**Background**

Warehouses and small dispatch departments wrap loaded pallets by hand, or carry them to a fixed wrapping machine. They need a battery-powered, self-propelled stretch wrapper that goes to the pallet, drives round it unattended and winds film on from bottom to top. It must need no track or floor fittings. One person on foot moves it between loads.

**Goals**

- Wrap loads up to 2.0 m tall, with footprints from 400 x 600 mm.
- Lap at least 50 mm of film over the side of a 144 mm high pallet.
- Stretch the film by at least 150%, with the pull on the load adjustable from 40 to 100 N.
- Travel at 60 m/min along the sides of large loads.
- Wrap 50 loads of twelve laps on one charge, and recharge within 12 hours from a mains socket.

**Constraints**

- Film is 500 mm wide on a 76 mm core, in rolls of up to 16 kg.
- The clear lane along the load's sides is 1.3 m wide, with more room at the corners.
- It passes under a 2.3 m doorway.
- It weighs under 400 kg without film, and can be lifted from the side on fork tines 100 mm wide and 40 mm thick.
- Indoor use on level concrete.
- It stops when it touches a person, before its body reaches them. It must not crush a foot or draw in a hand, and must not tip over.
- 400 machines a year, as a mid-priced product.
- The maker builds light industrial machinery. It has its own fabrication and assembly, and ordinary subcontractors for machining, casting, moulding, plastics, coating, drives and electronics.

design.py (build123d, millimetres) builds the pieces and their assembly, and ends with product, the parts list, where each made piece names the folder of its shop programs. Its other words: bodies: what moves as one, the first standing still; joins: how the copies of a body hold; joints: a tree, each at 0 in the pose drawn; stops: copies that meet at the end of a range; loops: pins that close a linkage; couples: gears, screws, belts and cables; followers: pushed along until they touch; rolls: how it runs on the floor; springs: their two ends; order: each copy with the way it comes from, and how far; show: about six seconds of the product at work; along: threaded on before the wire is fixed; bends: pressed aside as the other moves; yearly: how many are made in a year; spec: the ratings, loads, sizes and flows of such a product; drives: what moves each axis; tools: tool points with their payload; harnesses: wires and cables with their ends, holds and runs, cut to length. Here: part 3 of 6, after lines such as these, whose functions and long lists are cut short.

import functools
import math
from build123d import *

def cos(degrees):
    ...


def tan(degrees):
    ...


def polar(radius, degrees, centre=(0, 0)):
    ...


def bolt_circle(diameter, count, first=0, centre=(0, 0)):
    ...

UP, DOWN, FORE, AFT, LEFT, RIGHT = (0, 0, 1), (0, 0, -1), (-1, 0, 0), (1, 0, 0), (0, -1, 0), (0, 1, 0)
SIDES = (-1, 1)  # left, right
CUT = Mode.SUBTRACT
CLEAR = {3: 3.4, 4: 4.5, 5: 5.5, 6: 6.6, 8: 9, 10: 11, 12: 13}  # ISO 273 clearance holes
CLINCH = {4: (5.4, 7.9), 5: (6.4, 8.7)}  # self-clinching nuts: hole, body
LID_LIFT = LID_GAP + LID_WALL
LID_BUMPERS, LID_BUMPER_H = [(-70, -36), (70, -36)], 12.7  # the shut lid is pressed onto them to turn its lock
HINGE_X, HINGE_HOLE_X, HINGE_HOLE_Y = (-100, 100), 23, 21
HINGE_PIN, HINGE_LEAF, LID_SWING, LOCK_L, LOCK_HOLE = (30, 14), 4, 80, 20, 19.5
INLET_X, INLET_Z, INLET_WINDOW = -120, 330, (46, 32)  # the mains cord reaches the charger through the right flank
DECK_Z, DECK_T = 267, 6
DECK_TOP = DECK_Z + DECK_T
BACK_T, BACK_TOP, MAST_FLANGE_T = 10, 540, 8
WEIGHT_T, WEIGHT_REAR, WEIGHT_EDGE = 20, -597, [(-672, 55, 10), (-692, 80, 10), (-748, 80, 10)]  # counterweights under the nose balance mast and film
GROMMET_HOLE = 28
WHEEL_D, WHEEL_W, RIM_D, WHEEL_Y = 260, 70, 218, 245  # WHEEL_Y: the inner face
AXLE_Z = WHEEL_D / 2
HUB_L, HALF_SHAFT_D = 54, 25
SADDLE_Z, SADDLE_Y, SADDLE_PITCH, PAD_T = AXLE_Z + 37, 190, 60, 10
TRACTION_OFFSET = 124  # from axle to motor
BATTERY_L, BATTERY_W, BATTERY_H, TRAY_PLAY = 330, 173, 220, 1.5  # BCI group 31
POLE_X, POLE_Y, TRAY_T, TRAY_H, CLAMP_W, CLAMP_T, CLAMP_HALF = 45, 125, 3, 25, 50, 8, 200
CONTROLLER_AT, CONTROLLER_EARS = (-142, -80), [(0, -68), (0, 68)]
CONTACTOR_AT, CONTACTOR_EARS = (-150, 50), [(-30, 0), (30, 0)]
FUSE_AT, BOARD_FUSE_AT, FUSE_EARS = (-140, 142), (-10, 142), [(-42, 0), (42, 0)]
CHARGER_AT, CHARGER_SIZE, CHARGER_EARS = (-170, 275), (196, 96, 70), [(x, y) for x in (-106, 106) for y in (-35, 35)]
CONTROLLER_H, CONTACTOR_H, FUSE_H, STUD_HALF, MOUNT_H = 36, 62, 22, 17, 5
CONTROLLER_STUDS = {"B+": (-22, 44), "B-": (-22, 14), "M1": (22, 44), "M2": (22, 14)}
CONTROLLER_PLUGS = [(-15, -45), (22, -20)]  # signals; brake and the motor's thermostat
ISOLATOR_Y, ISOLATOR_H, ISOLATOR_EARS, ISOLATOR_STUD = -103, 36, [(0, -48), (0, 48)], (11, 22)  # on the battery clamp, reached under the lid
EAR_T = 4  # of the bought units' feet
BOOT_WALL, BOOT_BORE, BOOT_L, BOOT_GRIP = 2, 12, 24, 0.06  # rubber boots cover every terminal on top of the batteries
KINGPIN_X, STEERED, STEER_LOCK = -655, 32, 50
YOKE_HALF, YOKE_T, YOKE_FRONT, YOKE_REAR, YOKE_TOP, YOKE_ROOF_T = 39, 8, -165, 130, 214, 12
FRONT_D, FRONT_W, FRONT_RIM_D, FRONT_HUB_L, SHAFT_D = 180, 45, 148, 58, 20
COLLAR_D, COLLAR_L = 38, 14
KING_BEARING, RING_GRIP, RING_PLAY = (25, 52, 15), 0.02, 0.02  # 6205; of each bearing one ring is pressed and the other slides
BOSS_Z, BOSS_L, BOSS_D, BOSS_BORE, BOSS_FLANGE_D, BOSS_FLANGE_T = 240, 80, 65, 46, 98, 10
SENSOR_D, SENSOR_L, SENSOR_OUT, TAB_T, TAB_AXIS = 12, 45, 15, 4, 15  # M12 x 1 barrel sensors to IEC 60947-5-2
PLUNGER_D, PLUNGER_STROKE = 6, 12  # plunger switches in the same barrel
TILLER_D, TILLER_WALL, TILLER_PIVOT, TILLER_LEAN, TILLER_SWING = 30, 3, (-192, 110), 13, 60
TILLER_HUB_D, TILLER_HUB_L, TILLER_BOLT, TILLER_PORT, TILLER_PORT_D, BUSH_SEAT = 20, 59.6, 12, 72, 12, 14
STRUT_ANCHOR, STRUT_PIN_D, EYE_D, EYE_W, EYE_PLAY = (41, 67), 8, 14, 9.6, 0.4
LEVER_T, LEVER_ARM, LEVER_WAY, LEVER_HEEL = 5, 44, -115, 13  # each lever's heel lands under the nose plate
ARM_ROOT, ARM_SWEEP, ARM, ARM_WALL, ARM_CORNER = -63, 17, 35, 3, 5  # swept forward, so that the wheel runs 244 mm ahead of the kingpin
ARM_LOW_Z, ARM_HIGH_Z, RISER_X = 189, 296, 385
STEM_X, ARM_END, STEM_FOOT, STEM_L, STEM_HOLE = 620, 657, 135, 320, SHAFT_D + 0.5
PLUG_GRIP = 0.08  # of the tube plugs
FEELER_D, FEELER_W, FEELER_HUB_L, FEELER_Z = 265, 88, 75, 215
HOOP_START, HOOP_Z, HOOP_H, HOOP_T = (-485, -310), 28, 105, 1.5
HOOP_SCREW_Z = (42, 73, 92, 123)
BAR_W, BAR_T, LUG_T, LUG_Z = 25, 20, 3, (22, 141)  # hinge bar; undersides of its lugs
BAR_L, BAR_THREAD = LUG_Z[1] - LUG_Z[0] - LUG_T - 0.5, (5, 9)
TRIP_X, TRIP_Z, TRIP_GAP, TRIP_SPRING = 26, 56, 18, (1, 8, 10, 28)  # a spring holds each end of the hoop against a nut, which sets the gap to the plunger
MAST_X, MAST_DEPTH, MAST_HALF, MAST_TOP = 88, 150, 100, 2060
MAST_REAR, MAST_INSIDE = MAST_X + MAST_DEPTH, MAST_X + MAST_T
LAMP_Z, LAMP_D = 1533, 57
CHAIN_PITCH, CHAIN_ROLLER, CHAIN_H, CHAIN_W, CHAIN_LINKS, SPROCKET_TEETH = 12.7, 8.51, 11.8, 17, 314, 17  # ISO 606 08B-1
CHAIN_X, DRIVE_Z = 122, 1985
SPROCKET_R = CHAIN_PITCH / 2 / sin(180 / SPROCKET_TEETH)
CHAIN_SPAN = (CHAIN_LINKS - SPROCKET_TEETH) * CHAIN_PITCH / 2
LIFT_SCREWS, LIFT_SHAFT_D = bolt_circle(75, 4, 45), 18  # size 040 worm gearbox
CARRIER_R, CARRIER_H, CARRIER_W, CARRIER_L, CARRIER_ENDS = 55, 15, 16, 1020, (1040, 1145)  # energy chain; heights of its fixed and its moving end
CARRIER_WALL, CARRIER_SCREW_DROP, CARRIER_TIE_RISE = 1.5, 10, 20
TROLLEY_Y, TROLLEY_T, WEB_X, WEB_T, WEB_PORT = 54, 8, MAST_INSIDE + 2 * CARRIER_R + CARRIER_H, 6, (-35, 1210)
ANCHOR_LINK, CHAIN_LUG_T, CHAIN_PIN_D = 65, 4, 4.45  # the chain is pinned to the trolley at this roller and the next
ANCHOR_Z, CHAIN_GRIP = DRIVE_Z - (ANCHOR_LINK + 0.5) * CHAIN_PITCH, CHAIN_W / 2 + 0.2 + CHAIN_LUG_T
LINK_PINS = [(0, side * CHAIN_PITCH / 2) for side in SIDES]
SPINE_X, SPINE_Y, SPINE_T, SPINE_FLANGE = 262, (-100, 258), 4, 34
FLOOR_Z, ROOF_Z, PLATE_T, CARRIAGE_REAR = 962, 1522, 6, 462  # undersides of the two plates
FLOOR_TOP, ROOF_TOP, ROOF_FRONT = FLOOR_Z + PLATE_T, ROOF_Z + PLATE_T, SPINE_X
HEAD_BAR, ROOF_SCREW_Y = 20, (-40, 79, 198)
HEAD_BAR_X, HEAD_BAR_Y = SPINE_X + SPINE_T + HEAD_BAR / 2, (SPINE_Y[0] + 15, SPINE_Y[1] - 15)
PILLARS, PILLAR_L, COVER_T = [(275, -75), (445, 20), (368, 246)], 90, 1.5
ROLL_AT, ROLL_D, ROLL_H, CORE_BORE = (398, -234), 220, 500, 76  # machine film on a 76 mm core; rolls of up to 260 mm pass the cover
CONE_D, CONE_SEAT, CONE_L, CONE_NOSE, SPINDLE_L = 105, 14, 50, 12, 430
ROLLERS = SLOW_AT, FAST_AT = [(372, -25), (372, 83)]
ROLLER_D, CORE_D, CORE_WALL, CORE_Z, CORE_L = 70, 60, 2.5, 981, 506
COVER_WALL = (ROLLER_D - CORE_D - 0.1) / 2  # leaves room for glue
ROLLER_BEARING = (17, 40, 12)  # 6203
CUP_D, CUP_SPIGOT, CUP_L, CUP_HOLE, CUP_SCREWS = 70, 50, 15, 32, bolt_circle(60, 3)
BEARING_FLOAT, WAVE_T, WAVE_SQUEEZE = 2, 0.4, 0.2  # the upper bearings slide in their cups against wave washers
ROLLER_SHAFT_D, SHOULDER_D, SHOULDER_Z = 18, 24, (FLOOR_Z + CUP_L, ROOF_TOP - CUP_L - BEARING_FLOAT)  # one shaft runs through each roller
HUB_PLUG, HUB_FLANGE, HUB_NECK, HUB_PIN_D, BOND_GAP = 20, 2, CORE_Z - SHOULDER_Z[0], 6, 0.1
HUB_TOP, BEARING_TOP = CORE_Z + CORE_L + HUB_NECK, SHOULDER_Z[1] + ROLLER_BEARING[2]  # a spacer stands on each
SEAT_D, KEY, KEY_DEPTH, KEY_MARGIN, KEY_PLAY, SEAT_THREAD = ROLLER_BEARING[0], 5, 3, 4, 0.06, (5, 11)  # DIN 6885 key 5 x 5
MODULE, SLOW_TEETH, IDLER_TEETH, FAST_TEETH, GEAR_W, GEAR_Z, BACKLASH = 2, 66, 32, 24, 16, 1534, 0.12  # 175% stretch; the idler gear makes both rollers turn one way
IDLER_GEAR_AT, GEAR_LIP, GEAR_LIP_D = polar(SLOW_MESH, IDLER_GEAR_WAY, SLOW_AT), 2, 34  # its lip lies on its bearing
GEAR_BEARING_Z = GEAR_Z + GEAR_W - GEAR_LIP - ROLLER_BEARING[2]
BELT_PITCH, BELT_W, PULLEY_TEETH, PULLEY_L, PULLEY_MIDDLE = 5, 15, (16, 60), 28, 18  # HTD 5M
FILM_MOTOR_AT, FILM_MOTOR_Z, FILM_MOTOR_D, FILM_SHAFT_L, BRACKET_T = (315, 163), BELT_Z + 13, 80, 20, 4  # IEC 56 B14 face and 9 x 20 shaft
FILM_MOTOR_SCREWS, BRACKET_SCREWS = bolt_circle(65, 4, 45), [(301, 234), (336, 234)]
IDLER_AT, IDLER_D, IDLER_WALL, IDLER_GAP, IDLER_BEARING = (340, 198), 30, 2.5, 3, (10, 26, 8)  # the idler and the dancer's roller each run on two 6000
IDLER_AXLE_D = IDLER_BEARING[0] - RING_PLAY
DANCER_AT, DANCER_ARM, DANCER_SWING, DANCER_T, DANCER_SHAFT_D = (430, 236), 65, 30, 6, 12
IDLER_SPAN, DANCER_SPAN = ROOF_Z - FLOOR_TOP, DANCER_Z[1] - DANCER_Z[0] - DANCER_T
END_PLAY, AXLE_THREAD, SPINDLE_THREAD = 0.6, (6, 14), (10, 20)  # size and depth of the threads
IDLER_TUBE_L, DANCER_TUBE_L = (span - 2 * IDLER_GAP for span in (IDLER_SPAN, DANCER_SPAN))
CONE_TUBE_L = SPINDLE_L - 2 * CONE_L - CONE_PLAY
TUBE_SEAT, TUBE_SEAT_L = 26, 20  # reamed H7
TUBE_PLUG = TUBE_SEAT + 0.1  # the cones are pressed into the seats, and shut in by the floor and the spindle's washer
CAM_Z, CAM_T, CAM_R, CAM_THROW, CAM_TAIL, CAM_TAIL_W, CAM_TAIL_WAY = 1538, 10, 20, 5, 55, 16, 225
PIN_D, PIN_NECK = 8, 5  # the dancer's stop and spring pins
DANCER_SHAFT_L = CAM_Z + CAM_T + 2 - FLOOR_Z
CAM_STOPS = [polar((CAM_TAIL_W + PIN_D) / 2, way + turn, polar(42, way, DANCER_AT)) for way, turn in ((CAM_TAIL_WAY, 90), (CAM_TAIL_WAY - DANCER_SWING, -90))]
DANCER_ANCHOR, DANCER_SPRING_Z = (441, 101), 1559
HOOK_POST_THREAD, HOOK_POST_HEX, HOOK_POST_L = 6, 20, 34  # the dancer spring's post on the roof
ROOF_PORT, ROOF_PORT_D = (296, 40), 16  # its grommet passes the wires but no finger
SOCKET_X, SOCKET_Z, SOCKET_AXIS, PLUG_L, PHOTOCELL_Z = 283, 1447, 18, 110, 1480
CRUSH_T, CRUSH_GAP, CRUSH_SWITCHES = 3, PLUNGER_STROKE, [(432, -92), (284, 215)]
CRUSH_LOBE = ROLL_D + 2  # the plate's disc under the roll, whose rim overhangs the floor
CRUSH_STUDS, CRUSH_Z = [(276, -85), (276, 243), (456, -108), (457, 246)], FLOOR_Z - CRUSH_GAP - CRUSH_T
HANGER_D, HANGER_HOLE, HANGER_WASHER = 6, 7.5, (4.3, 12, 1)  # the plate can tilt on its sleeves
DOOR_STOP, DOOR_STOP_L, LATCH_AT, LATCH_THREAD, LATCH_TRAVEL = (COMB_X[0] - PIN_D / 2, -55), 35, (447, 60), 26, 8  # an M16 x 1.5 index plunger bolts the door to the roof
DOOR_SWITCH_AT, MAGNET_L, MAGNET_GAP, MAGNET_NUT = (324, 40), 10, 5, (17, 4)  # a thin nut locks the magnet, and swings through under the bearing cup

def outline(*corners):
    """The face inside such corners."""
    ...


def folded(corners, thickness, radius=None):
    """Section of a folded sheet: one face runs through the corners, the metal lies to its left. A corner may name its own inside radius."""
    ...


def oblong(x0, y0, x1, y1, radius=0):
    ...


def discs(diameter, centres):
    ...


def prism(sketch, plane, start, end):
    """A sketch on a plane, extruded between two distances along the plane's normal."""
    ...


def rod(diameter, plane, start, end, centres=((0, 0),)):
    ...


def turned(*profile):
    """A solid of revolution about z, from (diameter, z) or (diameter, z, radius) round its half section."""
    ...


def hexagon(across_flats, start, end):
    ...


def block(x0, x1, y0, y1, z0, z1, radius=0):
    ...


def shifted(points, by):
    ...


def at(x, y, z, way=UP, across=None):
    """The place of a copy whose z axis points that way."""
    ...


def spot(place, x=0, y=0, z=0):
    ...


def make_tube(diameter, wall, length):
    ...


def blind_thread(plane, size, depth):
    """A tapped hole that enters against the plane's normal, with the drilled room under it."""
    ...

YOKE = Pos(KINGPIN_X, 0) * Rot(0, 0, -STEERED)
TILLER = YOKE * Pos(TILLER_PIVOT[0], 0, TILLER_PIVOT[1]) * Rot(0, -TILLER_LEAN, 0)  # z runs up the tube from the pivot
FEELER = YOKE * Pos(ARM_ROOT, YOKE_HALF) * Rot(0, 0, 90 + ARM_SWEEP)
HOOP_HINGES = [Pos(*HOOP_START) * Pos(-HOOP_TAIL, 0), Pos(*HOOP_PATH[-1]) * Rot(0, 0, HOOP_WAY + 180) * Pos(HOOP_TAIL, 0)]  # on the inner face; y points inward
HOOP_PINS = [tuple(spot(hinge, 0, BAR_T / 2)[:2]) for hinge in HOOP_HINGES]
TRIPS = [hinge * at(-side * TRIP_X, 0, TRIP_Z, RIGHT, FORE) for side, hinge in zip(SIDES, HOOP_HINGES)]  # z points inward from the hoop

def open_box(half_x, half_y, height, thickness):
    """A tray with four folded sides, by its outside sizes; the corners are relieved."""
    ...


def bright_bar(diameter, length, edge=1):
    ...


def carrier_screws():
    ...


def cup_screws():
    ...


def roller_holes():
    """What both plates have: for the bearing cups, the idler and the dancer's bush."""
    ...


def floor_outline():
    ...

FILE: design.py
def make_carriage_floor():
    with BuildPart() as plate:
        with BuildSketch():
            add(floor_outline())
            add([*roller_holes(), discs(CLEAR[10], [ROLL_AT]), discs(HANGER_HOLE, CRUSH_STUDS), discs(SENSOR_D, CRUSH_SWITCHES)], mode=CUT)
        extrude(amount=PLATE_T)
    return plate.part


def make_crush_plate():
    """Its large holes clear the screw heads under the floor.."""
    with BuildPart() as plate:
        with BuildSketch():
            add(floor_outline())
            add(discs(CRUSH_LOBE, [ROLL_AT]))
            add([discs(4, CRUSH_STUDS), discs(14, [*cup_screws(), IDLER_AT]), discs(22, [ROLL_AT])], mode=CUT)
        extrude(amount=CRUSH_T)
    return plate.part


def make_carriage_roof():
    with BuildPart() as plate:
        with BuildSketch():
            add(oblong(ROOF_FRONT, SPINE_Y[0], CARRIAGE_REAR, SPINE_Y[1], 3))
            add([*roller_holes(), discs(CLEAR[8], [(HEAD_BAR_X, y) for y in ROOF_SCREW_Y]), discs(ROOF_PORT_D, [ROOF_PORT])], mode=CUT)
            add([discs(5, PILLARS), discs(6, BRACKET_SCREWS), discs(HOOK_POST_THREAD, [DANCER_ANCHOR]), discs(PIN_D, [*CAM_STOPS, DOOR_STOP])], mode=CUT)
            add([discs(SENSOR_D, [DOOR_SWITCH_AT]), discs(PIN_D + 0.5, [LATCH_AT]), discs(BUSH_SEAT, [IDLER_GEAR_AT])], mode=CUT)
        extrude(amount=PLATE_T)
    return plate.part


def make_head_bar():
    with BuildPart() as bar:
        add(block(-HEAD_BAR / 2, HEAD_BAR / 2, *HEAD_BAR_Y, -HEAD_BAR / 2, HEAD_BAR / 2))
        add(rod(8, Plane.XY, -HEAD_BAR, HEAD_BAR, [(0, y) for y in ROOF_SCREW_Y]), mode=CUT)
    return bar.part


COVER = at((ROOF_FRONT + CARRIAGE_REAR) / 2, sum(SPINE_Y) / 2, ROOF_TOP + PILLAR_L + COVER_T, DOWN)


def make_carriage_cover():
    with BuildPart() as cover:
        add(open_box((CARRIAGE_REAR - ROOF_FRONT) / 2 + 2, (SPINE_Y[1] - SPINE_Y[0]) / 2 + 2, PILLAR_L + PLATE_T + COVER_T, COVER_T))
        add(rod(CLEAR[5], Plane.XY, 0, COVER_T, [spot(COVER.inverse(), *p)[:2] for p in PILLARS]), mode=CUT)
        add(rod(FILM_MOTOR_D + 6, Plane.XY, 0, COVER_T, [spot(COVER.inverse(), *FILM_MOTOR_AT)[:2]]), mode=CUT)
    return cover.part


def make_motor_bracket():
    (x, y), height = FILM_MOTOR_AT, FILM_MOTOR_Z - ROOF_TOP - BRACKET_T
    with BuildPart() as bracket:
        add(prism(folded([(y - 38, height), (y + 44, height), (y + 44, 0), (BRACKET_SCREWS[0][1] + 15, 0)], BRACKET_T, 4), Plane.YZ, x - 38, x + 38))
        with BuildSketch():
            add(discs(50.2, [FILM_MOTOR_AT]))
            add(outline((x + 20, y - 38), (x + 38, y - 38), (x + 38, y - 20)))  # clears the large pulley
            add(discs(CLEAR[5], shifted(FILM_MOTOR_SCREWS, FILM_MOTOR_AT)))
            with Locations(*BRACKET_SCREWS):
                SlotOverall(CLEAR[6] + 5, CLEAR[6], rotation=-55)  # to tighten the belt
        extrude(amount=height + BRACKET_T, mode=CUT)
    return bracket.part


def make_bearing_cup():
    seat, width = ROLLER_BEARING[1] + RING_PLAY, ROLLER_BEARING[2]
    with BuildPart() as cup:
        add(turned((CUP_HOLE, 0), (CUP_SPIGOT - 1, 0), (CUP_SPIGOT, 0.5), (CUP_SPIGOT, PLATE_T), (CUP_D, PLATE_T), (CUP_D, CUP_L - 0.5), (CUP_D - 1, CUP_L),
                   (seat + 1, CUP_L), (seat, CUP_L - 0.5), (seat, CUP_L - width), (CUP_HOLE, CUP_L - width)))
        add(rod(5, Plane.XY, 0, CUP_L, CUP_SCREWS), mode=CUT)
    return cup.part


def hub_pins():
    return [(0, HUB_PLUG / 2), (0, CORE_L - HUB_PLUG / 2)]


def make_roller_core():
    with BuildPart() as core:
        add(make_tube(CORE_D, CORE_WALL, CORE_L))
        add(rod(HUB_PIN_D, Plane.XZ, -CORE_D, CORE_D, hub_pins()), mode=CUT)
    return core.part


def make_roller_cover():
    return make_tube(ROLLER_D, COVER_WALL, CORE_L)


def make_roller_hub():
    """Bonded and pinned between core and shaft; its neck bears on an inner ring, and z = 0 is the core's end."""
    bore, plug = ROLLER_SHAFT_D + BOND_GAP, CORE_D - 2 * CORE_WALL - BOND_GAP
    with BuildPart() as hub:
        add(turned((bore, -HUB_NECK), (SHOULDER_D, -HUB_NECK), (SHOULDER_D, -HUB_FLANGE), (CORE_D - 1, -HUB_FLANGE), (CORE_D - 1, 0), (plug, 0), (plug, HUB_PLUG - 1), (plug - 2, HUB_PLUG),
                   (bore + 1, HUB_PLUG), (bore, HUB_PLUG - 0.5)))
        add(rod(HUB_PIN_D, Plane.XZ, -CORE_D, CORE_D, [(0, HUB_PLUG / 2)]), mode=CUT)
    return hub.part


def shaft_rounds(seat):
    """Diameter, start and end of the lower journal, the upper journal and the gear's seat."""
    (low, high), journal = (z - CORE_Z for z in SHOULDER_Z), ROLLER_BEARING[0] + 0.01
    return [(journal, low - ROLLER_BEARING[2] - 1, low + 1), (journal, high - 1, BEARING_TOP - CORE_Z), (SEAT_D - RING_PLAY, BEARING_TOP - CORE_Z, GEAR_Z - CORE_Z + seat - 0.5)]


def roller_shaft(seat):
    """Both journals and the gear's seat are ground on one bar in one set-up; z = 0 is the core's lower end."""
    (journal, foot, low), (_, high, top), (slip, _, end) = shaft_rounds(seat)
    tip = ROLLER_SHAFT_D - 2
    with BuildPart() as shaft:
        add(turned((0, foot), (tip, foot), (journal, foot + 0.5), (journal, low), (ROLLER_SHAFT_D, low), (ROLLER_SHAFT_D, high), (journal, high),
                   (journal, top), (slip, top), (slip, end - 0.5), (tip, end), (0, end)))
        add([blind_thread(Plane.XY.offset(end), *SEAT_THREAD), rod(HUB_PIN_D, Plane.XZ, -CORE_D, CORE_D, hub_pins())], mode=CUT)
        with BuildSketch(Plane.YZ.offset(SEAT_D / 2 - KEY_DEPTH)):
            with Locations((0, GEAR_Z - CORE_Z + seat / 2)):
                SlotOverall(seat - KEY_MARGIN, KEY, rotation=90)
        extrude(amount=KEY, mode=CUT)
    return shaft.part


def make_slow_shaft():
    return roller_shaft(GEAR_W)


def make_fast_shaft():
    return roller_shaft(GEAR_W + PULLEY_L)


def keyway_top(bore, key):
    return (bore + key) / 2 - 0.2


def keyed_bore(bore, key, start, end):
    return rod(bore, Plane.XY, start, end) + block(0, keyway_top(bore, key), -key / 2, key / 2, start, end)


def spur_gear(teeth, bore):
    """Involute teeth, 20 degree pressure angle, one tooth along +x; the hob's root fillets are left off."""
    pitch = MODULE * teeth / 2
    base, root, tip = pitch * cos(20), pitch - 1.25 * MODULE, pitch + MODULE

    def flank(radius, side, turn):
        pressure = math.acos(min(base / radius, 1))
        half = (math.pi * MODULE / 2 - BACKLASH) / (2 * pitch) + tan(20) - math.radians(20) - math.tan(pressure) + pressure
        return polar(radius, turn + side * math.degrees(half))

    foot, edges = max(base, root), []
    for turn in (360 * k / teeth for k in range(teeth)):
        for side in SIDES:
            edges.append(Edge.make_three_point_arc(*[flank(radius, side, turn) for radius in (foot, (foot + tip) / 2, tip)]))
            if foot > root:
                edges.append(Edge.make_line(flank(root, side, turn), flank(foot, side, turn)))
        edges += [Edge.make_line(flank(tip, -1, turn), flank(tip, 1, turn)), Edge.make_line(flank(root, 1, turn), flank(root, -1, turn + 360 / teeth))]
    with BuildPart() as gear:
        extrude(Face(Wire.combine(edges)[0]), GEAR_W, dir=UP)
        add(bore, mode=CUT)
    return gear.part


def make_slow_gear():
    return spur_gear(SLOW_TEETH, keyed_bore(SEAT_D, KEY + KEY_PLAY, 0, GEAR_W))


def make_fast_gear():
    return spur_gear(FAST_TEETH, keyed_bore(SEAT_D, KEY + KEY_PLAY, 0, GEAR_W))


def idler_gear_bore(seat):
    return rod(seat, Plane.XY, 0, GEAR_W - GEAR_LIP) + rod(GEAR_LIP_D, Plane.XY, 0, GEAR_W)


def make_idler_gear():
    return spur_gear(IDLER_TEETH, idler_gear_bore(ROLLER_BEARING[1] - RING_GRIP))


def make_gear_stud():
    """Located in a reamed hole of the roof, whose top is z = 0, and welded from below."""
    spigot, seat, collar = BUSH_SEAT - 0.05, SEAT_D - RING_PLAY, GEAR_BEARING_Z - ROOF_TOP
    end = collar + ROLLER_BEARING[2] - 0.5
    with BuildPart() as pin:
        add(turned((0, -PLATE_T), (spigot - 4, -PLATE_T), (spigot, 2 - PLATE_T), (spigot, 0), (SHOULDER_D, 0), (SHOULDER_D, collar), (seat, collar), (seat, end - 0.5), (seat - 1, end), (0, end)))
        add(blind_thread(Plane.XY.offset(end), *SEAT_THREAD), mode=CUT)
    return pin.part


def tapped_rod(diameter, length, size, depth):
    with BuildPart() as bar:
        add(bright_bar(diameter, length, 0.5))
        add([blind_thread(plane, size, depth) for plane in (-Plane.XY, Plane.XY.offset(length))], mode=CUT)
    return bar.part


def make_idler_axle():
    return tapped_rod(IDLER_AXLE_D, IDLER_SPAN, *AXLE_THREAD)


def make_dancer_axle():
    return tapped_rod(IDLER_AXLE_D, DANCER_SPAN, *AXLE_THREAD)


def make_roll_spindle():
    return tapped_rod(SHAFT_D, SPINDLE_L, *SPINDLE_THREAD)


def roller_tube(length, seat=TUBE_SEAT, depth=TUBE_SEAT_L):
    with BuildPart() as tube:
        add(make_tube(IDLER_D, IDLER_WALL, length))
        add([rod(seat, Plane.XY, start, start + depth) for start in (0, length - depth)], mode=CUT)
    return tube.part


def make_idler_tube():
    return roller_tube(IDLER_TUBE_L, IDLER_BEARING[1] - RING_GRIP, IDLER_BEARING[2])


def make_dancer_tube():
    return roller_tube(DANCER_TUBE_L, IDLER_BEARING[1] - RING_GRIP, IDLER_BEARING[2])


def make_cone_tube():
    return roller_tube(CONE_TUBE_L)


def roll_cone(*rim):
    bore, spigot, end = SHAFT_D + 0.2, CORE_BORE - 0.4, CONE_L + CONE_NOSE
    with BuildPart() as cone:
        add(turned((bore, 0), *rim, (spigot, CONE_SEAT), (spigot, CONE_L - 12), (spigot - 12, CONE_L), (TUBE_PLUG, CONE_L), (TUBE_PLUG, end - 1), (TUBE_PLUG - 1, end), (bore, end)))
    return cone.part


def make_lower_cone():
    return roll_cone((CONE_D - 12, 0), (CONE_D, 6), (CONE_D, CONE_SEAT))


def make_upper_cone():
    return roll_cone((CORE_BORE - 20, 0))


def make_dancer_shaft():
    with BuildPart() as shaft:
        add(bright_bar(DANCER_SHAFT_D, DANCER_SHAFT_L, 0.5))
        add(rod(4, Plane.YZ, -DANCER_SHAFT_D, DANCER_SHAFT_D, [(0, CAM_Z + CAM_T / 2 - FLOOR_Z)]), mode=CUT)
    return shaft.part


def make_dancer_arm():
    with BuildPart() as arm:
        with BuildSketch():
            with Locations((DANCER_ARM / 2, 0)):
                SlotCenterToCenter(DANCER_ARM, 26)
            Circle(DANCER_SHAFT_D / 2 + 0.1, mode=CUT)
        extrude(amount=DANCER_T)
        with Locations((DANCER_ARM, 0, DANCER_T)):
            CounterSinkHole(CLEAR[6] / 2, 6.7, counter_sink_angle=90)
    return arm.part


def make_dancer_cam():
    with BuildPart() as cam:
        with BuildSketch():
            add(discs(2 * CAM_R, [(CAM_THROW, 0)]))
            with Locations(polar(CAM_TAIL / 2, CAM_TAIL_WAY)):
                SlotCenterToCenter(CAM_TAIL, CAM_TAIL_W, rotation=CAM_TAIL_WAY)
            Circle(DANCER_SHAFT_D / 2 + 0.015, mode=CUT)
            add(discs(PIN_D, [polar(CAM_TAIL, CAM_TAIL_WAY)]), mode=CUT)
        extrude(amount=CAM_T)
        add(rod(4, Plane.YZ, CAM_THROW - CAM_R - 2, CAM_THROW + CAM_R, [(0, CAM_T / 2)]), mode=CUT)
    return cam.part


# ---------------------------------------------------------------- Standard parts
HEX = {4: (7, 2.8, 3.2), 5: (8, 3.5, 4.7), 6: (10, 4, 5.2), 8: (13, 5.3, 6.8), 10: (16, 6.4, 8.4), 12: (18, 7.5, 10.8), 20: (30, 12.5, 18)}  # across flats, head, nut
SOCKET = {3: 2.5, 4: 3, 5: 4, 6: 5, 8: 6, 10: 8}
WASHER = {6: (6.4, 12, 1.6), 8: (8.4, 16, 1.6), 10: (10.5, 20, 2), 12: (13, 24, 2.5)}


def screw(size, length, head, socket=0, top=0):
    """A shank under z = 0 with a turned head and a hexagon socket."""
    with BuildPart() as part:
        add(turned((0, -length), (0.8 * size, -length), (size, 0.1 * size - length), *head))
        if socket:
            add(hexagon(socket, top - 0.45 * size, top), mode=CUT)
    return part.part


def cap_screw(size, length):
    head = 1.5 * size + 1
    return screw(size, length, [(size, 0), (head, 0), (head, 0.9 * size), (head - 0.2 * size, size), (0, size)], SOCKET[size], size)


def low_cap_screw(size, length):
    """DIN 7984. On an eccentric bush its head stays inside the flats, so a socket passes over it."""
    head, top = 1.5 * size + 1, 0.625 * size
    return screw(size, length, [(size, 0), (head, 0), (head, 0.9 * top), (head - 0.2 * top, top), (0, top)], top, top)


def button_screw(size, length):
    head, top = (1.9 if size < 6 else 1.75) * size, 0.55 * size
    return screw(size, length, [(size, 0), (head, 0), (head, 0.15 * top), (0.72 * head, top, 0.45 * size), (0, top)], 0.8 * SOCKET[size], top)


def sunk_screw(size, length):
    return screw(size, length, [(size, -0.62 * size), (2.24 * size, 0), (0, 0)], 0.8 * SOCKET[size])


def set_screw(size, length):
    return screw(size, length, [(size, 0), (0, 0)], size / 2)


def pan_screw(size, length):
    return screw(size, length, [(size, 0), (1.9 * size, 0), (1.9 * size, 0.75 * size, 0.4 * size), (0, 0.75 * size)])


def shoulder_screw(shoulder, grip, size, length, low_head=False):
    head, top = 1.6 * shoulder, grip + (0.4 if low_head else 0.7) * shoulder
    return screw(size, length, [(size, 0), (shoulder, 0), (shoulder, grip), (head, grip), (head, top), (0, top)], shoulder / 2, top)


def hex_bolt(size, length):
    with BuildPart() as bolt:
        add(screw(size, length, [(size, 0), (0, 0)]))
        add(hexagon(HEX[size][0], 0, HEX[size][1]))
    return bolt.part


def plain_nut(size, across_flats, height):
    with BuildPart() as nut:
        add(hexagon(across_flats, 0, height))
        add(rod(size, Plane.XY, 0, height), mode=CUT)
    return nut.part


def lock_nut(size):
    across_flats, _, height = HEX[size]
    top = height + max(0.3 * size, 1.8)
    with BuildPart() as nut:
        add(plain_nut(size, across_flats, height))
        add(turned((size, height), (0.94 * across_flats, height), (0.8 * across_flats, top), (size, top)))
    return nut.part


def clinch_nut(size):
    hole, body = CLINCH[size]
    return turned((size, -0.9), (hole, -0.9), (hole, 0), (body, 0), (body, 2), (size, 2))


def stud(size, length):
    return turned((0, 0), (size, 0), (size, length - 0.1 * size), (0.8 * size, length), (0, length))


def ring(bore, outside, thickness):
    return make_tube(outside, (outside - bore) / 2, thickness)


def inner_ring(bore, outside, width):
    return ring(bore, bore + 0.32 * (outside - bore), width)


def outer_ring(bore, outside, width):
    return ring(bore + 0.32 * (outside - bore) + 0.6, outside, width)


def wave_washer():
    """Three waves, drawn a little higher than their room."""
    swing = (BEARING_FLOAT + WAVE_SQUEEZE - WAVE_T) / 2
    rims = [Edge.make_spline([Vector(*polar(diameter / 2, turn), swing * (1 + cos(3 * turn))) for turn in range(0, 360, 15)], periodic=True) for diameter in (CUP_HOLE + 1, ROLLER_BEARING[1] - 1)]
    return Solid.extrude(Face.make_surface_from_curves(*rims), Vector(0, 0, WAVE_T))


def spring_pin(diameter, length):
    bore, tip = 0.6 * diameter, 0.8 * diameter
    return turned((bore, 0), (tip, 0), (diameter, 1), (diameter, length - 1), (tip, length), (bore, length))


def flanged_bush():
    return turned((12.06, 1), (20, 1), (20, 0), (14, 0), (14, -5.5), (13.4, -6), (12.06, -6))

def grommet(panel, bore=20, hole=GROMMET_HOLE):
    return turned((bore, -2), (hole + 3, -2, 1), (hole + 3, 0), (hole, 0), (hole, panel), (hole + 3, panel), (hole + 3, panel + 2, 1), (bore, panel + 2))


def tiller_grommet():
    """It follows the tube's wall; the tube's axis is z."""
    collar = make_tube(TILLER_D + 3, TILLER_WALL + 3, 2 * TILLER_PORT) & rod(TILLER_PORT_D + 4, Plane.XZ, -TILLER_D, 0, [(0, TILLER_PORT)])
    groove = make_tube(TILLER_D, TILLER_WALL, 2 * TILLER_PORT) - rod(TILLER_PORT_D, Plane.XZ, -TILLER_D, 0, [(0, TILLER_PORT)])
    return collar - groove - rod(TILLER_PORT_D - 4, Plane.XZ, -TILLER_D, 0, [(0, TILLER_PORT)])


def parallel_key(length):
    with BuildPart() as key:
        with BuildSketch(Plane.YZ):
            SlotOverall(length, KEY, rotation=90)
        extrude(amount=KEY)
    return key.part


def neck_pin(length):
    """DIN 1469 grooved pin with a neck for a spring's hook."""
    return turned((0, 0), (PIN_D - 1, 0), (PIN_D, 0.5), (PIN_D, length - 5.5), (PIN_NECK, length - 5.5), (PIN_NECK, length - 2), (PIN_D, length - 2), (PIN_D, length), (0, length))


def hook_post():
    """It is screwed down on its hexagon, which takes the spring's tipping moment."""
    with BuildPart() as post:
        add([neck_pin(HOOK_POST_L), hexagon(HEX[HOOK_POST_THREAD][0], 0, HOOK_POST_HEX), rod(HOOK_POST_THREAD, Plane.XY, -PLATE_T, 0)])
    return post.part


def hex_pillar(length):
    with BuildPart() as pillar:
        add([hexagon(10, 0, length), rod(5, Plane.XY, -PLATE_T, 0)])
        add(rod(5, Plane.XY, length - 12, length), mode=CUT)
    return pillar.part


def rubber_buffer(diameter, length, edge, thread):
    return turned((0, -thread), (6, -thread), (6, 0), (diameter, 0), (diameter, length, edge), (0, length))


def lid_bumper():
    return turned((0, 0), (16, 0), (13.4, -LID_BUMPER_H), (0, -LID_BUMPER_H))


def tube_plug():
    bore = ARM / 2 - ARM_WALL + PLUG_GRIP / 2
    return block(-ARM / 2, ARM / 2, -ARM / 2, ARM / 2, 0, 5, 5) + block(-bore, bore, -bore, bore, -14, 0, 2) - block(2 - bore, bore - 2, 2 - bore, bore - 2, -14, 0, 1)


def tiller_plug():
    bore = TILLER_D - 2 * TILLER_WALL + PLUG_GRIP
    return turned((0, -3), (TILLER_D, -3, 2), (TILLER_D, 0), (bore, 0), (bore, 12), (bore - 4, 12), (bore - 4, 0), (0, 0))


def tie_mount():
    """A saddle for a cable tie; the bundle runs along x."""
    return block(-10, 10, -10, 10, 0, 1.5, 2) + block(-4, 4, -3, 3, 1.5, MOUNT_H) - block(-2.5, 2.5, -3, 3, 1.5, 3.5)


# ---------------------------------------------------------------- Bought units
def transaxle():
    """Gearcase with differential, axle tubes with saddles, motor and brake."""
    motor, saddle = [(-TRACTION_OFFSET, 0)], SADDLE_Z - AXLE_Z
    with BuildPart() as axle:
        add(prism(outline((64, 66, 62), (64, -66, 62), (-TRACTION_OFFSET - 58, -58, 55), (-TRACTION_OFFSET - 58, 58, 55)), Plane.XZ, -10, 70))
        add(rod(16, Plane.XZ, 15, 45, [(x, side * z) for x, z in ((25, 62), (-60, 64), (-140, 60)) for side in SIDES]))  # lugs of the split case
        add([rod(84, Plane.XZ, -43, 103), rod(44, Plane.XZ, 5 - WHEEL_Y, WHEEL_Y - 5)])
        add([rod(112, Plane.XZ, -165, -10, motor), rod(90, Plane.XZ, -200, -165, motor)])
        for side in SIDES:
            y = side * SADDLE_Y
            add([block(-42, 42, y - 15, y + 15, saddle - 7, saddle, 3), block(-16, 16, y - 15, y + 15, 0, saddle)])
            add(rod(8.5, Plane.XY, 0, saddle, [(x * SADDLE_PITCH / 2, y) for x in SIDES]), mode=CUT)
            add(rod(30.1, Plane.XZ, side * 60, side * WHEEL_Y), mode=CUT)
    return axle.part


def half_shaft():
    """z = 0 is the wheel's shoulder."""
    with BuildPart() as shaft:
        add(turned((0, 60.1 - WHEEL_Y), (30, 60.1 - WHEEL_Y), (30, 0), (HALF_SHAFT_D - 0.02, 0), (HALF_SHAFT_D - 0.02, HUB_L - 1), (12, HUB_L - 1), (12, HUB_L + 35), (10, HUB_L + 36), (0, HUB_L + 36)))
        add(block(0, HALF_SHAFT_D / 2 + 3, -4, 4, 5, HUB_L - 8))  # DIN 6885 key 8 x 7
    return shaft.part


def drive_wheel():
    with BuildPart() as wheel:
        add(turned((0, 0), (48, 0), (48, 42, 4), (RIM_D - 44, 42), (RIM_D - 26, 60), (RIM_D - 12, 60), (RIM_D - 12, 0), (RIM_D, 0), (RIM_D, WHEEL_W, 2), (RIM_D - 24, WHEEL_W, 5),
                   (RIM_D - 46, 47, 8), (46, 47, 3), (42, HUB_L, 2), (0, HUB_L)))
        add(keyed_bore(HALF_SHAFT_D, 8, 0, HUB_L), mode=CUT)
    return wheel.part


def solid_tyre(rim, diameter, width):
    return turned((rim, 0), (diameter, 0, 9), (diameter, width, 9), (rim, width))


def front_wheel():
    """A ribbed centre on a roller bearing; z = 0 is its middle."""
    half = FRONT_W / 2
    with BuildPart() as wheel:
        add(turned((0, -FRONT_HUB_L / 2), (50, -FRONT_HUB_L / 2, 2), (54, -3), (FRONT_RIM_D - 18, -3), (FRONT_RIM_D - 12, -half), (FRONT_RIM_D, -half), (FRONT_RIM_D, half),
                   (FRONT_RIM_D - 12, half), (FRONT_RIM_D - 18, 3), (54, 3), (50, FRONT_HUB_L / 2, 2), (0, FRONT_HUB_L / 2)))
        with PolarLocations(46, 10, 27):
            Box(48, 4, FRONT_W - 5)
        Hole(SHAFT_D / 2 + 0.05)
    return wheel.part


def feeler_rim():
    half = FEELER_HUB_L / 2
    upper = [(SHAFT_D + 0.1, half), (48, half, 3), (50, 4), (88, 4, 3), (94, 31), (116, 31), (116, 28), (100, 28)]
    return turned(*upper, *[(p[0], -p[1], *p[2:]) for p in upper[::-1]])


def feeler_tyre():
    """A solid casing with staggered diamond blocks."""
    half, casing = FEELER_W / 2, FEELER_D - 8
    outside = [(100, 28), (116, 28), (150, half, 25), (casing - 12, half, 26), (casing + 3, 0, 120)]
    with BuildPart() as tyre:
        add(turned(*outside, *[(p[0], -p[1], *p[2:]) for p in outside[-2::-1]]))
        tread = prism(outline((0, -9), (11, 0), (0, 9), (-11, 0)), Plane.YZ, -8, 0)
        add([Rot(0, 0, 12 * k + 6 * row) * Pos(FEELER_D / 2 - drop, 0, side * z) * Rot(0, -side * lean, 0) * tread
             for row, (drop, z, lean) in enumerate([(0.5, 0, 0), (1, 12, 6), (3, 24, 14), (9, 35, 42)]) for side in (SIDES if row else (1,)) for k in range(30)])
    return tyre.part


def strut_eye():
    return rod(EYE_D, Plane.YZ, -EYE_W / 2, EYE_W / 2) + rod(EYE_W - 0.6, Plane.XY, 0, 14) - rod(STRUT_PIN_D + 0.1, Plane.YZ, -EYE_W, EYE_W)


def strut_cylinder(size):
    outside, bore, length = size[0], size[1] + 0.1, size[2]
    return strut_eye() + turned((0, 12), (outside, 12, 2), (outside, length, 2), (bore, length), (bore, 20), (0, 20))


def strut_rod(size):
    return strut_eye() + rod(size[1], Plane.XY, 14, size[3])


def terminal_stud(x, y, z, size):
    """A seat with its bolt, raised by the thickness of the ring terminals."""
    return [rod(2 * size, Plane.XY, z - 4, z, [(x, y)]), rod(size, Plane.XY, z, z + 3, [(x, y)]), Pos(x, y) * hexagon(HEX[size][0], z + 3, z + 3 + HEX[size][1])]


def terminal_boot(size):
    """It is pushed over the bolt, grips the seat and runs on along x over the lug; z = 0 is the seat's top."""
    room, top = 2 * size + 2, 4 + HEX[size][1]
    with BuildPart() as boot:
        add(turned((0, -4), (room + 2 * BOOT_WALL, -4), (room + 2 * BOOT_WALL, top + BOOT_WALL, 3), (0, top + BOOT_WALL)))
        for wall, mode in ((BOOT_WALL, Mode.ADD), (0, CUT)):
            half = BOOT_BORE / 2 + wall
            add(prism(outline((-half, -4), (half, -4), (half, top + wall, 3 + wall), (-half, top + wall, 3 + wall)), Plane.YZ, size / 2, BOOT_L), mode=mode)
        add([rod(2 * size - BOOT_GRIP, Plane.XY, -4, 0), rod(room, Plane.XY, -0.5, top)], mode=CUT)
    return boot.part


def battery():
    with BuildPart() as case:
        add(block(-BATTERY_W / 2, BATTERY_W / 2, -BATTERY_L / 2, BATTERY_L / 2, 0, BATTERY_H, 8))
        chamfer(case.faces().filter_by(Axis.Z).edges(), 3)
        add(rod(18, Plane.XY, BATTERY_H - 1, BATTERY_H, [(-15, 50 * k - 125) for k in range(6)]), mode=CUT)  # valve caps
        for side in SIDES:
            add(terminal_stud(POLE_X, side * POLE_Y, BATTERY_H + 4, 8))
            add(block(-45, 45, side * (BATTERY_L / 2 - 14), side * BATTERY_L / 2, BATTERY_H - 50, BATTERY_H - 20), mode=CUT)  # hand grip
    return case.part


def footed(length, width, height, ears, *fittings):
    """A housing on a foot with screw holes."""
    reach_x, reach_y = max(length / 2, ears[-1][0] + 7), max(width / 2, ears[-1][1] + 7)
    with BuildPart() as unit:
        add([block(-reach_x, reach_x, -reach_y, reach_y, 0, EAR_T, 4), block(-length / 2, length / 2, -width / 2, width / 2, EAR_T, height, 4), *fittings])
        add(rod(CLEAR[5], Plane.XY, 0, EAR_T, ears), mode=CUT)
    return unit.part


def traction_controller():
    studs = [solid for x, y in CONTROLLER_STUDS.values() for solid in terminal_stud(x, y, CONTROLLER_H + 4, 6)]
    return footed(80, 120, CONTROLLER_H, CONTROLLER_EARS, *studs, *[block(x - 13, x + 13, y - 7, y + 7, CONTROLLER_H, CONTROLLER_H + 4) for x, y in CONTROLLER_PLUGS])


def contactor():
    return footed(44, 56, CONTACTOR_H, CONTACTOR_EARS, *[solid for side in SIDES for solid in terminal_stud(0, side * STUD_HALF, CONTACTOR_H + 4, 6)])


def fuse_holder():
    return footed(68, 36, FUSE_H, FUSE_EARS, *[solid for side in SIDES for solid in terminal_stud(side * STUD_HALF, 0, FUSE_H + 4, 6)], block(-7.5, 7.5, -6, 6, FUSE_H, FUSE_H + 7))


def isolator():
    (x, y), top = ISOLATOR_STUD, ISOLATOR_H
    knob = [rod(36, Plane.XY, top, top + 8, [(0, -16)]), block(-5, 5, -36, 4, top + 8, top + 26, 4)]
    return footed(42, 80, top, ISOLATOR_EARS, *[solid for side in SIDES for solid in terminal_stud(side * x, y, top + 4, 6)], *knob)


def charger():
    (_, width, height), x, z = CHARGER_SIZE, INLET_X - CHARGER_AT[0], INLET_Z - DECK_TOP
    with BuildPart() as unit:
        add(footed(*CHARGER_SIZE, CHARGER_EARS, *[block(-90, 90, y - 1.5, y + 1.5, height, height + 10) for y in range(-40, 41, 10)]))
        add(block(x - 12.2, x + 12.2, width / 2 - 17, width / 2, z - 8.2, z + 8.2), mode=CUT)  # IEC 60320 C14 inlet
        add([block(x + dx - 1, x + dx + 1, width / 2 - 17, width / 2 - 3, z + dz - 2, z + dz + 2) for dx, dz in ((-7, -2), (0, 2), (7, -2))])
    return unit.part


def barrel_sensor():
    """Its face is at z = 0."""
    return turned((0, 0), (SENSOR_D - 1, 0), (SENSOR_D, -0.5), (SENSOR_D, 6 - SENSOR_L), (8, 6 - SENSOR_L), (6, -SENSOR_L), (0, -SENSOR_L))


def plunger_switch():
    return barrel_sensor() - rod(PLUNGER_D + 0.1, Plane.XY, -2 * PLUNGER_STROKE, 0)


def switch_plunger(reach=PLUNGER_STROKE):
    return turned((0, -PLUNGER_STROKE), (PLUNGER_D, -PLUNGER_STROKE), (PLUNGER_D, reach, PLUNGER_D / 2), (0, reach))


def door_magnet():
    return rod(SENSOR_D, Plane.XY, 0, MAGNET_L) - hexagon(6, 0, 3)


def latch_body():
    """z = 0 is the seat of its hexagon; the thread points to -z."""
    return screw(16, LATCH_THREAD, [(16, 0), (0, 0)]) + hexagon(19, 0, 8) - rod(PIN_D + 0.06, Plane.XY, -LATCH_THREAD, 8)


def latch_plunger():
    tip = -LATCH_THREAD - LATCH_TRAVEL
    return turned((0, tip), (PIN_D - 1.2, tip), (PIN_D, tip + 0.6), (PIN_D, 8), (19, 8), (19, 20, 5), (31, 25, 2), (31, 33, 4), (14, 37, 10), (0, 37))


def lift_gearmotor():
    """The output is the z axis, z = 0 the mounting face."""
    worm = [(-40, -41)]
    with BuildPart() as unit:
        add([block(-70, 48, -50, 50, -76, 0, 16), rod(60, Plane.XY, 0, 3)])
        add([rod(60, Plane.XZ, 40, 62, worm), rod(80, Plane.XZ, 62, 95, worm), rod(76, Plane.XZ, 95, 235, worm), rod(56, Plane.XZ, 235, 255, worm)])  # spur stage, motor, encoder
        add([rod(6, Plane.XY, -12, 0, LIFT_SCREWS), rod(LIFT_SHAFT_D + 0.1, Plane.XY, -60, 3)], mode=CUT)
    return unit.part


def lift_shaft():
    end = CHAIN_X - MAST_X + 4
    return rod(LIFT_SHAFT_D - 0.02, Plane.XY, -59.9, end) + block(0, LIFT_SHAFT_D / 2 + 2.5, -3, 3, 10, end - 2)


def sprocket_plate():
    """A gap lies along +x."""
    seat = CHAIN_ROLLER / 2 + 0.1
    with BuildSketch(mode=Mode.PRIVATE) as teeth:
        Circle(SPROCKET_R + 2.5)
        with PolarLocations(SPROCKET_R, SPROCKET_TEETH):
            Circle(seat, mode=CUT)
            add(outline(polar(seat, 120), polar(seat, -120), (6, -8.5), (6, 8.5)), mode=CUT)
    return prism(teeth.sketch, Plane.XY, -3.6, 3.6)


def drive_sprocket():
    with BuildPart() as sprocket:
        add([sprocket_plate(), rod(45, Plane.XY, -24, 0)])
        add([keyed_bore(LIFT_SHAFT_D, 6, -24, 4), rod(6, Plane.XZ, -25, 0, [(0, -15)])], mode=CUT)
    return sprocket.part


def idler_sprocket():
    return sprocket_plate() + rod(40, Plane.XY, -6, 6) - rod(19.1, Plane.XY, -6, 6)


def lift_chain():
    """Round the drive sprocket at the origin and the idler below it on -y; its side plates are drawn as two bands."""
    run, half = CHAIN_SPAN / CHAIN_PITCH, CHAIN_LINKS // 2
    rollers = [(SPROCKET_R, -k * CHAIN_PITCH) if k < run else polar(SPROCKET_R, (run - k) * 360 / SPROCKET_TEETH, (0, -CHAIN_SPAN)) for k in range(half)]
    rollers += [(-x, -CHAIN_SPAN - y) for x, y in rollers]
    with BuildPart() as chain:
        with BuildSketch(Plane.XY.offset(4), Plane.XY.offset(-CHAIN_W / 2)):
            with Locations((0, -CHAIN_SPAN / 2)):
                SlotCenterToCenter(CHAIN_SPAN, 2 * SPROCKET_R + CHAIN_H, rotation=90)
                SlotCenterToCenter(CHAIN_SPAN, 2 * SPROCKET_R - CHAIN_H, rotation=90, mode=CUT)
        extrude(amount=CHAIN_W / 2 - 4)
        add(rod(CHAIN_ROLLER, Plane.XY, -4, 4, rollers))
        add(rod(CHAIN_PIN_D + 0.05, Plane.XY, -CHAIN_W, CHAIN_W, rollers[ANCHOR_LINK:ANCHOR_LINK + 2]), mode=CUT)
    return chain.part


def energy_chain():
    """It hangs in a U between the mast's wall and the trolley; its links are drawn as one."""
    left, right = MAST_INSIDE + CARRIER_H / 2, WEB_X - CARRIER_H / 2
    bend = (sum(CARRIER_ENDS) + math.pi * CARRIER_R - CARRIER_L) / 2
    with BuildPart() as chain:
        with BuildLine(Plane.XZ) as way:
            Line((left, CARRIER_ENDS[0]), (left, bend))
            ThreePointArc((left, bend), (left + CARRIER_R, bend - CARRIER_R), (right, bend))
            Line((right, bend), (right, CARRIER_ENDS[1]))
        with BuildSketch(Plane((left, 0, CARRIER_ENDS[0]))):
            Rectangle(CARRIER_H, CARRIER_W)
            Rectangle(CARRIER_H - 2 * CARRIER_WALL, CARRIER_W - 2 * CARRIER_WALL, mode=CUT)
        sweep(path=way.line)
        with Locations(*[at(x + side * CARRIER_WALL, 0, z, (side, 0, 0)) for x, side, (_, z) in zip((MAST_INSIDE, WEB_X), (1, -1), carrier_screws())]):
            add(turned((0, CARRIER_H), (9, CARRIER_H), (9, 0), (CLEAR[4], 0), (CLEAR[4], -CARRIER_WALL), (0, -CARRIER_WALL)), mode=CUT)
    return chain.part


def link_plate(start, end):
    return block(-5.5, 5.5, -CHAIN_PITCH, CHAIN_PITCH, start, end, 5)


def connecting_link():
    return link_plate(CHAIN_GRIP, CHAIN_GRIP + 1.5) + rod(CHAIN_PIN_D, Plane.XY, -CHAIN_GRIP - 2.5, CHAIN_GRIP, LINK_PINS)


def link_clip():
    return link_plate(-CHAIN_GRIP - 0.8, -CHAIN_GRIP) - rod(CHAIN_PIN_D, Plane.XY, -CHAIN_GRIP - 1, 0, LINK_PINS)


def pulley_radius(teeth):
    return teeth * BELT_PITCH / math.tau - 0.57


def timing_pulley(teeth):
    """The toothed rim between its flanges; a hub may fill the first 8 mm."""
    radius = pulley_radius(teeth)
    with BuildPart() as pulley:
        with BuildSketch(Plane.XY.offset(9.5)):
            Circle(radius)
            add(discs(3.1, bolt_circle(2 * radius - 1.2, teeth)), mode=CUT)
        extrude(amount=BELT_W + 2)
        add([rod(2 * radius + 5, Plane.XY, 8, 9.5), rod(2 * radius + 5, Plane.XY, PULLEY_L - 1.5, PULLEY_L)])
    return pulley.part


def motor_pulley():
    return timing_pulley(PULLEY_TEETH[0]) - keyed_bore(9, 3, 0, PULLEY_L) - rod(4, Plane.XZ, 0, 13, [(0, PULLEY_MIDDLE)])


def roller_pulley():
    return timing_pulley(PULLEY_TEETH[1]) + rod(40, Plane.XY, 0, 8) - keyed_bore(SEAT_D, KEY, 0, PULLEY_L)


def film_belt():
    """Round the motor's pulley at the origin and the roller's on +x; its teeth are left off."""
    span = math.dist(FILM_MOTOR_AT, FAST_AT)

    def loop(lift):
        small, large = (pulley_radius(teeth) + lift for teeth in PULLEY_TEETH)
        leave = math.degrees(math.acos((small - large) / span))
        a, b, c, d = polar(small, leave), polar(small, -leave), polar(large, -leave, (span, 0)), polar(large, leave, (span, 0))
        return Wire([Edge.make_three_point_arc(a, (-small, 0), b), Edge.make_line(b, c), Edge.make_three_point_arc(c, (span + large, 0), d), Edge.make_line(d, a)])
    return prism(Face(loop(1.75), [loop(0.02)]), Plane.XY, -BELT_W / 2, BELT_W / 2)


def film_motor():
    with BuildPart() as motor:
        add(turned((9.1, -2.5), (50, -2.5), (50, 0), (FILM_MOTOR_D, 0), (FILM_MOTOR_D, 18), (FILM_MOTOR_D - 3, 18), (FILM_MOTOR_D - 3, 140), (FILM_MOTOR_D, 140), (FILM_MOTOR_D, 170, 6), (0, 170), (0, 40), (9.1, 40)))
        add(rod(5, Plane.XY, 0, 10, FILM_MOTOR_SCREWS), mode=CUT)
    return motor.part


def film_motor_shaft():
    return rod(8.98, Plane.XY, -FILM_SHAFT_L, 39.9) + block(0, 5.7, -1.5, 1.5, 2 - FILM_SHAFT_L, -4)


def lamp_base():
    return turned((0, -7), (16, -7), (16, 0), (LAMP_D + 3, 0), (LAMP_D + 3, 14, 2), (0, 14))


def lamp_lens():
    return turned((LAMP_D - 4, 14), (LAMP_D, 14), (LAMP_D, 62, 27), (0, 62), (0, 60), (LAMP_D - 4, 60, 25))


def carriage_socket():
    """An angled M23 socket; z = 0 lies on the carriage, its mouth looks along -y."""
    return rod(16, Plane.XY, -8, 0) + block(-13, 13, -14, 13, 0, 2 * SOCKET_AXIS - 4, 5) + rod(23, Plane.XZ, 14, 26, [(0, SOCKET_AXIS)])


def carriage_plug():
    return turned((0, 12), (23, 12), (23, 0), (28, 0, 1), (28, 26), (26, 26), (26, 72, 2), (20, 72), (20, 92), (14, PLUG_L), (0, PLUG_L))


def button_body():
    """Collar and threaded neck of a 22 mm panel button; z = 0 seats on the panel."""
    return turned((0, -20), (22, -20), (22, 0), (29.5, 0), (29.5, 11, 1), (0, 11))


def button_contacts():
    """Fixing ring and contact block; z = 0 seats behind the panel."""
    return rod(29, Plane.XY, -18, 0) + block(-15, 15, -19, 19, -45, -18, 2) - rod(22, Plane.XY, -18, 0)


def stop_head():
    return turned((0, 11), (22, 11), (22, 22), (40, 24), (40, 37, 6), (0, 39))


def start_cap():
    return turned((0, 11), (24, 11), (24, 18, 2), (0, 18))


def tiller_button():
    return turned((0, -14), (16, -14), (16, 0), (23, 0), (23, 4), (21, 4), (21, 9, 2), (0, 9))


def lock_barrel():
    return turned((13.1, -LOCK_L), (19, -LOCK_L), (19, 0), (23, 0), (21, 2.5), (13.1, 2.5))


def lock_plug():
    return rod(13, Plane.XY, -LOCK_L - 0.2, 2.5) + block(-3.5, 3.5, -3.5, 3.5, -LOCK_L - 3, 0) - block(-1, 1, -4, 4, -12, 2.5)


def lock_cam():
    return block(-8, 8, -30, 8, -LOCK_L - 2.2, -LOCK_L - 0.2, 6) - block(-3.5, 3.5, -3.5, 3.5, -LOCK_L - 3, 0)


def hinge_base():
    """The friction hinge's leaf on the shell, with two ears.."""
    y, z = HINGE_PIN
    with BuildPart() as leaf:
        add(block(-31, 31, 10, y + 10, 0, HINGE_LEAF, 4))
        for side in SIDES:
            add(prism(outline((y - 7, 0), (y + 7, 0), (y + 7, z + 7, 6), (y - 7, z + 7, 6)), Plane.YZ, side * 10.1, side * 16))
        add(rod(6, Plane.YZ, -16, 16, [HINGE_PIN]))
        add(rod(CLEAR[6], Plane.XY, 0, HINGE_LEAF, [(side * HINGE_HOLE_X, HINGE_HOLE_Y) for side in SIDES]), mode=CUT)
    return leaf.part


def hinge_leaf():
    """Its leaf on the lid."""
    (y, z), top = HINGE_PIN, LID_LIFT + HINGE_LEAF
    heel = polar(12, LID_SWING - math.degrees(math.asin((z - HINGE_LEAF) / 12)), HINGE_PIN)
    with BuildPart() as leaf:
        add([block(-31, 31, -31, -11, LID_LIFT, top, 4), block(-10, 10, -15, y, LID_LIFT, top), rod(14, Plane.YZ, -10, 10, [HINGE_PIN])])
        add(prism(outline((y, z - 2), heel, (y, z + 6)), Plane.YZ, -10, 10))
        add([rod(6.04, Plane.YZ, -10, 10, [HINGE_PIN]), rod(CLEAR[6], Plane.XY, 0, top, [(side * HINGE_HOLE_X, -HINGE_HOLE_Y) for side in SIDES])], mode=CUT)
    return leaf.part


# ---------------------------------------------------------------- Where the copies stand
def standing(points, z, way=UP):
    return [at(x, y, z, way) for x, y in points]


def facing(x, points, way=AFT):
    return [at(x, y, z, way) for y, z in points]


def outward(x, y, z, frame=Pos()):
    """A left and a right copy, each with its z axis pointing away from the middle."""
    return [frame * at(x, side * y, z, (0, side, 0)) for side in SIDES]


def on_each(places, *local):
    return [place * inner for place in places for inner in local]


def both_ends(points, low, high):
    """A lower and an upper copy at each point, pointing at each other."""
    return [place for x, y in points for place in (at(x, y, low), at(x, y, high, DOWN))]


FLIP = at(0, 0, 0, DOWN)
BACK_X = MAST_X - MAST_FLANGE_T - BACK_T
AXLE_BOLTS = standing([(x * SADDLE_PITCH / 2, y * SADDLE_Y) for y in SIDES for x in SIDES], SADDLE_Z - 7, DOWN)
WHEELS = outward(0, WHEEL_Y, AXLE_Z)
WEIGHTS = [at(0, 0, DECK_Z - (layer + 0.5) * WEIGHT_T, way) for layer in (0, 1) for way in (DOWN, UP)]
HOOP_SCREWS = on_each(HOOP_HINGES, *[at(0, -HOOP_T - LUG_T, z, LEFT) for z in HOOP_SCREW_Z])
HOOP_PIVOTS = on_each(both_ends(HOOP_PINS, LUG_Z[0] + LUG_T, LUG_Z[0] + LUG_T + BAR_L), FLIP)
TRIP_INSIDE, TRIP_OUTSIDE = on_each(TRIPS, Pos(0, 0, TRIP_GAP + TAB_T)), on_each(TRIPS, at(0, 0, -HOOP_T, DOWN))
KING_BEARINGS = both_ends([(KINGPIN_X, 0)], BOSS_Z, BOSS_Z + BOSS_L)
FRONT_WHEELS = outward(0, YOKE_HALF + (END_PLAY + FRONT_HUB_L) / 2, FRONT_D / 2, YOKE)
FEELER_WHEEL = FEELER * Pos(STEM_X, 0, FEELER_Z)
COLLARS = on_each(FRONT_WHEELS, Pos(0, 0, (END_PLAY + FRONT_HUB_L) / 2)) + on_each([FEELER_WHEEL * FLIP, FEELER_WHEEL], Pos(0, 0, (END_PLAY + FEELER_HUB_L) / 2))
COLLAR_SCREWS = on_each(COLLARS, at(SHAFT_D / 2 + 8, 0, COLLAR_L / 2, AFT))
STEM_CLAMP = FEELER * at(STEM_X, 0, ARM_HIGH_Z, LEFT)
PIVOT_ENDS, ANCHOR_ENDS = (outward(x, YOKE_HALF, z, YOKE) for x, z in (TILLER_PIVOT, STRUT_ANCHOR))
TILLER_BUSHES = outward(0, TILLER_HUB_L / 2, 0, TILLER)
LEVER_PIN, LEVER_HALF, EYE_HALF = polar(LEVER_ARM, LEVER_WAY), TILLER_D / 2 + LEVER_T, (EYE_W + EYE_PLAY) / 2
TAIL_SCREW = TILLER * at(LEVER_PIN[0], LEVER_HALF, LEVER_PIN[1], LEFT)
